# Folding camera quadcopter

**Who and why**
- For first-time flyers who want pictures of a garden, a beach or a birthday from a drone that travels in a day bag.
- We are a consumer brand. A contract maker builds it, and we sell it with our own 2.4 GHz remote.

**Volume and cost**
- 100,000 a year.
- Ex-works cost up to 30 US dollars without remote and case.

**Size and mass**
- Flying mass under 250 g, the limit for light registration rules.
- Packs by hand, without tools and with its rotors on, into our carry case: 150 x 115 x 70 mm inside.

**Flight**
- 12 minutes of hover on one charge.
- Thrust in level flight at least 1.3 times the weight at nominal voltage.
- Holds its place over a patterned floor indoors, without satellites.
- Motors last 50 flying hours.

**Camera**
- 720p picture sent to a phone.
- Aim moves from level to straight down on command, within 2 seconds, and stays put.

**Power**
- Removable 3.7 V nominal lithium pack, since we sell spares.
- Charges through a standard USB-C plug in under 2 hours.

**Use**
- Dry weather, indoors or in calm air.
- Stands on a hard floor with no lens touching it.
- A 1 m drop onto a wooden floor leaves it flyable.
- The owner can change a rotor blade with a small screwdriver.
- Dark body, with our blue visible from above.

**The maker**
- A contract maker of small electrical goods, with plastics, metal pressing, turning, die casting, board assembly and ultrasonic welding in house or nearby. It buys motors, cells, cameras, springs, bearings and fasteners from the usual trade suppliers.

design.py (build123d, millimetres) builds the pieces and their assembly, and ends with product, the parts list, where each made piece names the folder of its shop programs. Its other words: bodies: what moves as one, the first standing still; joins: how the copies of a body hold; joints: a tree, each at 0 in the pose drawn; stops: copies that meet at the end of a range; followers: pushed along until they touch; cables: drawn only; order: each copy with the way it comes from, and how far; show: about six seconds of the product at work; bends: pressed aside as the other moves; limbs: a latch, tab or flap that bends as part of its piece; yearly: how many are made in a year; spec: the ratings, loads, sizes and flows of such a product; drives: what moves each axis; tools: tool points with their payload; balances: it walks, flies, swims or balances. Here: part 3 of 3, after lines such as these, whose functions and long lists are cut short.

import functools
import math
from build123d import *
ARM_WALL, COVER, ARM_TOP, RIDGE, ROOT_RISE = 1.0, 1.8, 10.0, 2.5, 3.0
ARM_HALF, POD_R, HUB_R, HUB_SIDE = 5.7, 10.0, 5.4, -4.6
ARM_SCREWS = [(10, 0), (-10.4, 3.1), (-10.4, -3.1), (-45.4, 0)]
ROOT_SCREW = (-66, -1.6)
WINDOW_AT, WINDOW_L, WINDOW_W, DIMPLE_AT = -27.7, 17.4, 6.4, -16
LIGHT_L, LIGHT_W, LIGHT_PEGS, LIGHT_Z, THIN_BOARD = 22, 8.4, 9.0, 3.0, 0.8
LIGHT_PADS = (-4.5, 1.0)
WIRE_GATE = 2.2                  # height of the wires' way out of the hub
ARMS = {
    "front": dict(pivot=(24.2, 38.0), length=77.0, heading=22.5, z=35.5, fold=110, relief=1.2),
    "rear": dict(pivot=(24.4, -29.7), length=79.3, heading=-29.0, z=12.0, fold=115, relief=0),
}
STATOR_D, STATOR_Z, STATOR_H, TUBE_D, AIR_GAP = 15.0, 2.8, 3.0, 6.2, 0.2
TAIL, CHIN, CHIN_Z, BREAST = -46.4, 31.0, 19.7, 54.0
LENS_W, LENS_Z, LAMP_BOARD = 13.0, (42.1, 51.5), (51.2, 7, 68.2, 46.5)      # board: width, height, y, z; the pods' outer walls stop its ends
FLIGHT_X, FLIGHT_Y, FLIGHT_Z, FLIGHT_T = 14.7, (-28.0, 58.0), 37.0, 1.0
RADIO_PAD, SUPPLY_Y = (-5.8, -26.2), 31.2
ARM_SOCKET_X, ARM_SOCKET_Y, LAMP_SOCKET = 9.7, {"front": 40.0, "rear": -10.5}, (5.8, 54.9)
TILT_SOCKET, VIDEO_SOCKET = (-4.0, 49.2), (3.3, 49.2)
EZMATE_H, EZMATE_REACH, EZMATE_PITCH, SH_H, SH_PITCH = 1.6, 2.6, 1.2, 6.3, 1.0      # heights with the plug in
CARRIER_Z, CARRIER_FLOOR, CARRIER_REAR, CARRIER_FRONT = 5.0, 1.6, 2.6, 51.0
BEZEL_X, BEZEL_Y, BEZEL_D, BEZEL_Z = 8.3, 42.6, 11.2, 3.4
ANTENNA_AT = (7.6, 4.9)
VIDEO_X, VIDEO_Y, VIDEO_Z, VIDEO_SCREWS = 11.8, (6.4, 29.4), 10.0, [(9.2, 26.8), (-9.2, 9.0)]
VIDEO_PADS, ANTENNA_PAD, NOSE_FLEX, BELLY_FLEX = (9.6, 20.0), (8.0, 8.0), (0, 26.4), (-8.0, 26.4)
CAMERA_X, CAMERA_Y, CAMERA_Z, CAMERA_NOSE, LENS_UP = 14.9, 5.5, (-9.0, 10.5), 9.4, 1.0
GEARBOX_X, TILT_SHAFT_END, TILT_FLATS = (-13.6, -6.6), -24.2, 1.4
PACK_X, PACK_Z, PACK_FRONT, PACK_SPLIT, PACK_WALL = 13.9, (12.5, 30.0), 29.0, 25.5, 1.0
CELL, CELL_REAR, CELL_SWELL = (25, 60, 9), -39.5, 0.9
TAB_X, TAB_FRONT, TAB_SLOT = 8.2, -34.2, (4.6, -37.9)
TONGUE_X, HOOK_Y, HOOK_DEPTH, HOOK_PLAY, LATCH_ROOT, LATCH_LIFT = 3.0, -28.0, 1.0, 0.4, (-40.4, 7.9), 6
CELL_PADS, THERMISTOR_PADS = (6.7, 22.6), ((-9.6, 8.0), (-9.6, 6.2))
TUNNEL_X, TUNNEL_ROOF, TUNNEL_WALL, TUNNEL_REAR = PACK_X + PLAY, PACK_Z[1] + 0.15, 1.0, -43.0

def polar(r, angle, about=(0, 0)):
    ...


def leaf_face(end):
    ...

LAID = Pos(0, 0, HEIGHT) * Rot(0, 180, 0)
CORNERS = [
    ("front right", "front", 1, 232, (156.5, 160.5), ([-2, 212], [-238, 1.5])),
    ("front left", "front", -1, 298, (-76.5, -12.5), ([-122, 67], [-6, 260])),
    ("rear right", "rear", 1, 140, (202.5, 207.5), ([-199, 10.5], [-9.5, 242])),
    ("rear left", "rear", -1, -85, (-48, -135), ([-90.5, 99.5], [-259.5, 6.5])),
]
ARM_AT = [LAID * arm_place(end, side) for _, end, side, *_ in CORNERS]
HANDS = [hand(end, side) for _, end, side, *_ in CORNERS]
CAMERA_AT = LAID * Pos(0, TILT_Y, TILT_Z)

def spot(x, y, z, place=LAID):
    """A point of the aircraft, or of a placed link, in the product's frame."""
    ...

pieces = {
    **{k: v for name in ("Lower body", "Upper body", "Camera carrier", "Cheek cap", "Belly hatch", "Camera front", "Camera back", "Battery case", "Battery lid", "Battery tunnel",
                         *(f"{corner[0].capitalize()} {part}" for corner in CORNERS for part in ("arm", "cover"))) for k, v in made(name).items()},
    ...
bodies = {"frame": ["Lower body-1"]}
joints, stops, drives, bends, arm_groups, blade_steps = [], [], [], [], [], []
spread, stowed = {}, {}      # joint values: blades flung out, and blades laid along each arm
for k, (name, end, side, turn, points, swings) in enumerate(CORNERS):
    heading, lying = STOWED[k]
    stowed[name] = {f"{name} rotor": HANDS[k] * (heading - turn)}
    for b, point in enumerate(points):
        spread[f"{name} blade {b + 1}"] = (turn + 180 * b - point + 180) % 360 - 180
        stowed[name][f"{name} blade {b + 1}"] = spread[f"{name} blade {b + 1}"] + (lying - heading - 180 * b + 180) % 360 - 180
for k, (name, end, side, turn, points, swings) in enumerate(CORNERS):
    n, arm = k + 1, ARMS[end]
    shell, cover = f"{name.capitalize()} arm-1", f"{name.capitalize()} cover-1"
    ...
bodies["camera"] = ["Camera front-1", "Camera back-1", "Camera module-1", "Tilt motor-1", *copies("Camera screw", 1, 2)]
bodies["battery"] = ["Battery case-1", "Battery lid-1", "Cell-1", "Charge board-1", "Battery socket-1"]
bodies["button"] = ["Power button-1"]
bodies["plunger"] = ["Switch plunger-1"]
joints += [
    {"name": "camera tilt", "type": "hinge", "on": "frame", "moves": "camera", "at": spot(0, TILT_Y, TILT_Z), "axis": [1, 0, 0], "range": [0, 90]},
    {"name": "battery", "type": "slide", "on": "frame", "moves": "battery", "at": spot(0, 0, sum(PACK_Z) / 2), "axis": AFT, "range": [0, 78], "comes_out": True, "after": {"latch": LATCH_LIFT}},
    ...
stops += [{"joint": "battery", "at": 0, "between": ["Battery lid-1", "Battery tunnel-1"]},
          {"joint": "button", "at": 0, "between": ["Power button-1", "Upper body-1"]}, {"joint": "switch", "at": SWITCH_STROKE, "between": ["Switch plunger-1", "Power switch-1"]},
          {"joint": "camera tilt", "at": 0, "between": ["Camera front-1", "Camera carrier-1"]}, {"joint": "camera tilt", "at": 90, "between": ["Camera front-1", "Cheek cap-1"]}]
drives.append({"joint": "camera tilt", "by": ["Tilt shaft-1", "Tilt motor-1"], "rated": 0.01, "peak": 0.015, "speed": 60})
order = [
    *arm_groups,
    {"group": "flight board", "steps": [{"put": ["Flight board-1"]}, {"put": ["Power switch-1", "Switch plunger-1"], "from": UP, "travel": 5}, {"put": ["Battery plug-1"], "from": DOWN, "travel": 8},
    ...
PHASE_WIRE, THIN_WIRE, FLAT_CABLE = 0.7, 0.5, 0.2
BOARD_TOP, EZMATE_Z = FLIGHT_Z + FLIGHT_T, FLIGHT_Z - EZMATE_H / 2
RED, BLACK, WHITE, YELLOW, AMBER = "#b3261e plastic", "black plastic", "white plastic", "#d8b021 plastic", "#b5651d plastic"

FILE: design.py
def lead(d, finish, *runs):
    """A wire along runs (body, place, corners), with its corners rounded."""
    path = [(body, Vector(spot(*corner, place))) for body, place, points in runs for corner in points]
    ways = [b - a for (_, a), (_, b) in zip(path, path[1:])]
    through = [(*path[0], ways[0])]
    for (body, corner), before, after in zip(path[1:], ways, ways[1:]):
        back = 3.3 * d * math.tan(math.radians(before.get_angle(after)) / 2)
        if back > 0.2:
            through += [(body, corner - before.normalized() * back, before), (body, corner + after.normalized() * back, after)]
        else:
            through.append((body, corner, before.normalized() + after.normalized()))
    through.append((*path[-1], ways[-1]))
    return {"d": d, "finish": finish, "through": [[body, [round(v, 3) for v in at], [round(v, 3) for v in way.normalized()]] for body, at, way in through]}


def fixed(*points, side=1):
    return "frame", LAID, [(side * x, y, z) for x, y, z in points]


def arm_runs(k, start, lane, round_sleeve, z):
    """Along the arm in a lane beside the bosses, then round the pivot's sleeve and out of the hub."""
    hub, flip = (-ARMS[CORNERS[k][1]]["length"], HUB_SIDE), lambda points: [(x, y * HANDS[k], z) for x, y, z in points]
    along = [*start, (ARM_SCREWS[3][0], -lane + 0.1, z), (ROOT_SCREW[0], ROOT_SCREW[1] - lane + 0.3, z)]
    around = [(*polar(round_sleeve, angle, hub), z) for angle in (280, 250, 220)]
    return (f"{CORNERS[k][0]} arm", ARM_AT[k], flip(along)), ("frame", ARM_AT[k], flip(around))


def to_arm_socket(end, side, way, lane, z):
    """From the hub to one way (-2 to 2) of the arm's plug, outside the tunnel; the loop before the plug takes up the fold."""
    pivot_y, z, y = ARMS[end]["pivot"][1], ARMS[end]["z"] + z, ARM_SOCKET_Y[end] + way * EZMATE_PITCH
    plug = (ARM_SOCKET_X - EZMATE_REACH, y, EZMATE_Z)
    if end == "front":
        out = pivot_y - 3.4 + 0.8 * lane
        return fixed((leaf_face(end) + 1, out, z), (FLIGHT_X + 1, out, z), (FLIGHT_X + 1, y, 29.5), (2, y, 29.5), (2, y, EZMATE_Z), plug, side=side)
    out, x, over, beside = pivot_y + 3.4 - 0.8 * lane, 2.6 - 0.8 * way, TUNNEL_ROOF + 3, TUNNEL_X + TUNNEL_WALL + 0.7
    back_of_wells = pivot_y - 3 - 0.8 * way
    return fixed((leaf_face(end) + 1, out, z), (beside, out, z), (beside, back_of_wells, over), (x, back_of_wells, over), (x, y, over + 2), plug, side=side)


def tilt_loop(x, z):
    """Slack behind the camera for its whole tilt, down to the carrier's gate."""
    return [(x, 60, 24), (x, BREAST + 1.8, 24), (x, BREAST + 1.8, z)]


def chin_loop(x, socket_x, socket_y):
    """Up through the chin, with enough to spare that the plug can be reached while the body is open."""
    out = x + 8.8
    return [(x, 44.5, 22.4), (out, 41, 22.4), (out, 32, 22.4), (out, 32, 26.4), (out, 45, 26.4), (socket_x, socket_y, 26.4), (socket_x, socket_y, FLIGHT_Z - SH_H)]


cables = []
for k, (name, end, side, *_) in enumerate(CORNERS):
    gate = COVER + ROOT_RISE + WIRE_GATE / 2
    for step, colour in zip((-1, 0, 1), (BLACK, RED, WHITE)):
        z = gate + step * PHASE_WIRE
        start = [(-6.4, 0.8 * step, ARM_TOP + STATOR_Z - 0.7), (-6.4, 0.8 * step, z), (-12.8, 0.8 * step, z), (-18, -3.0, z)]
        cables.append(lead(PHASE_WIRE, colour, *arm_runs(k, start, 3.1, 4.0, z), to_arm_socket(end, side, step, 1 + step, z)))
    for step in (-1, 1):
        z, pad_x, pad_y, way = gate + step * 0.3, WINDOW_AT + LIGHT_PADS[0], step * LIGHT_PADS[1], 2 * step * side * HANDS[k]
        start = [(pad_x, pad_y, LIGHT_Z + THIN_BOARD), (pad_x, pad_y, z), (WINDOW_AT - LIGHT_PEGS, -2.2, z)]
        cables.append(lead(THIN_WIRE, RED if step * HANDS[k] < 0 else BLACK, *arm_runs(k, start, 2.3, 3.35, z), to_arm_socket(end, side, way, 3.5 + way / 4, z)))

cell_top = PACK_Z[0] + PACK_WALL + CELL[2]

for s, colour, thermistor in zip((1, -1), (RED, BLACK), THERMISTOR_PADS):
    # Cell tabs, the cell's thermistor, nose lamps and tilt motor
    x, y = s * CELL_PADS[0], CELL_PADS[1]
    cables.append(lead(FLAT_CABLE, "nickel", ("battery", LAID, [(x, CELL_REAR + CELL[1], 18), (x, y, 18), (x, y, PACK_SPLIT - THIN_BOARD)])))
    x, y = thermistor
    cables.append(lead(0.3, BLACK, ("battery", LAID, [(x + 8, y, cell_top), (x, y, cell_top + 0.6), (x, y, PACK_SPLIT - THIN_BOARD)])))
    x, (y, z) = LAMP_SOCKET[0] + s * EZMATE_PITCH / 2, (LAMP_BOARD[2], LAMP_BOARD[3] - s * 1.6)
    cables.append(lead(THIN_WIRE, colour, fixed((0, y, z), (0, y - 3, z), (x, y - 7, z), (x, y - 7, EZMATE_Z), (x, LAMP_SOCKET[1] + EZMATE_REACH, EZMATE_Z))))
    x, y = TILT_SOCKET[0] + s * SH_PITCH / 2, TILT_SOCKET[1]
    cables.append(lead(THIN_WIRE, colour, ("camera", CAMERA_AT, [(GEARBOX_X[1] + 13, s * 1.2, 0), (10, s * 1.2, 0), (10, s * 1.2, -5.4), (4 + s * 0.3, -1.5, -5.4), (4 + s * 0.3, -8, -5.4)]),
                       fixed(*tilt_loop(4.2 + s * 0.3, 16), (-4.4 + s * 0.4, 44.5, 16)), fixed(*chin_loop(4.4 - s * 0.4, -x, y), side=-1)))
for k, colour in enumerate((RED, BLACK, WHITE, YELLOW)):
    # From the video board through the chin to the flight board
    (x, y), lane, (socket_x, socket_y) = VIDEO_PADS, 0.55 * k, VIDEO_SOCKET
    y, socket_x = y + 1.8 * (1.5 - k), socket_x + SH_PITCH * (k - 1.5)
    cables.append(lead(THIN_WIRE, colour, fixed((x, y, VIDEO_Z), (x, y, 7.4), (12.3 + lane, y + 1.5, 7.4), (12.3 + lane, 33, 7.4), (3.9 + lane, 44.5, 12), *chin_loop(3.9 + lane, socket_x, socket_y))))
flex_z = VIDEO_Z + THIN_BOARD + 0.5
cables += [
    # The cameras' flat cables
    lead(FLAT_CABLE, AMBER, ("camera", CAMERA_AT, [(0, 4.1, LENS_UP - 3.5), (0, 3.3, LENS_UP - 3.5), (0, 3.3, -5.4), (0, -8, -5.4)]),
         fixed(*tilt_loop(0, 14), (0, 46, 14), (NOSE_FLEX[0], 36, flex_z), (NOSE_FLEX[0], NOSE_FLEX[1] + 2, flex_z))),
    lead(FLAT_CABLE, AMBER, fixed((-BEZEL_X, BEZEL_Y - 2, CARRIER_Z + CARRIER_FLOOR + 2.6), (-BEZEL_X, BEZEL_Y - 2, 14), (BELLY_FLEX[0], 36, 14), (BELLY_FLEX[0], 33.5, flex_z),
                                  (BELLY_FLEX[0], BELLY_FLEX[1] + 2, flex_z))),
    # Wire antennas, whose far ends are free: Wi-Fi across the belly, and the radio's quarter wave in the tail
    lead(0.6, "#c9ccd0 plastic", fixed((*ANTENNA_PAD, VIDEO_Z), (*ANTENNA_AT, 7.4), (*ANTENNA_AT, CARRIER_Z - 1.1), (-5.5, 6.3, CARRIER_Z - 0.5))),
    lead(THIN_WIRE, WHITE, fixed((*RADIO_PAD, BOARD_TOP), (*RADIO_PAD, BOARD_TOP + 3), (RADIO_PAD[0], -38.5, BOARD_TOP + 2), (9, -38.5, BOARD_TOP + 2))),
]

whirl = lambda turns: {f"{name} rotor": 360 * turns + pose[f"{name} rotor"] for name, pose in stowed.items()}
show = [
    {"move": spread, "seconds": 0.7},
    {"light": True, "move": {**whirl(4), "camera tilt": 90}, "seconds": 1.6, "steady": True},
    {"move": {**whirl(7), "camera tilt": 0}, "seconds": 1.2, "steady": True},
    {"move": {joint: angle for pose in stowed.values() for joint, angle in pose.items() if "blade" in joint}, "seconds": 0.7},
    {"move": {f"rear {side} fold": ARMS["rear"]["fold"] for side in ("right", "left")}, "seconds": 1},
    {"move": {f"front {side} fold": ARMS["front"]["fold"] for side in ("right", "left")}, "seconds": 1},
]

product = {
    "name": "Folding camera quadcopter",
    "yearly": 100000,
    "pieces": pieces,
    "bodies": bodies,
    "joins": [["Power switch-1", "Flight board-1", "solder"], ["Battery socket-1", "Charge board-1", "solder"], ["Battery lid-1", "Battery case-1", "weld"],
              ["Cell-1", "Battery case-1", "glue"], ["Camera module-1", "Camera front-1", "glue"], ["Flow camera-1", "Camera carrier-1", "glue"],
              ["Battery plug-1", "Flight board-1", "solder"], ["Barometer pad-1", "Flight board-1", "glue"],
              ["Clutch hub-1", "Tilt shaft-1", "press"], ["Clutch ring-1", "Clutch hub-1", "press"],
              *([f"Lead clamp-{k + 1}", f"{corner[0].capitalize()} arm-1", "glue"] for k, corner in enumerate(CORNERS))],
    "joints": joints,
    "stops": stops,
    "bends": bends,
    "followers": [{"joint": "switch", "between": ["Switch plunger-1", "Power button-1"], "toward": -1}],
    "limbs": [{"name": "latch", "of": "Battery case-1", "box": [[-TAB_X - 0.2, LATCH_ROOT[0], 6], [TAB_X + 0.2, HOOK_Y + 3.3, PACK_Z[0] - 0.6]], "at": spot(0, *LATCH_ROOT), "axis": [-1, 0, 0], "range": [0, LATCH_LIFT]}],
    "drives": drives,
    "tools": [{"on": "Camera module-1", "at": spot(0, CAMERA_NOSE, LENS_UP, CAMERA_AT), "payload_kg": 0}],
    "balances": True,
    "cables": cables,
    "order": order,
    "show": show,
    "spec": {"grams": 155, "volts": 3.7, "run_hours": 0.2},
}
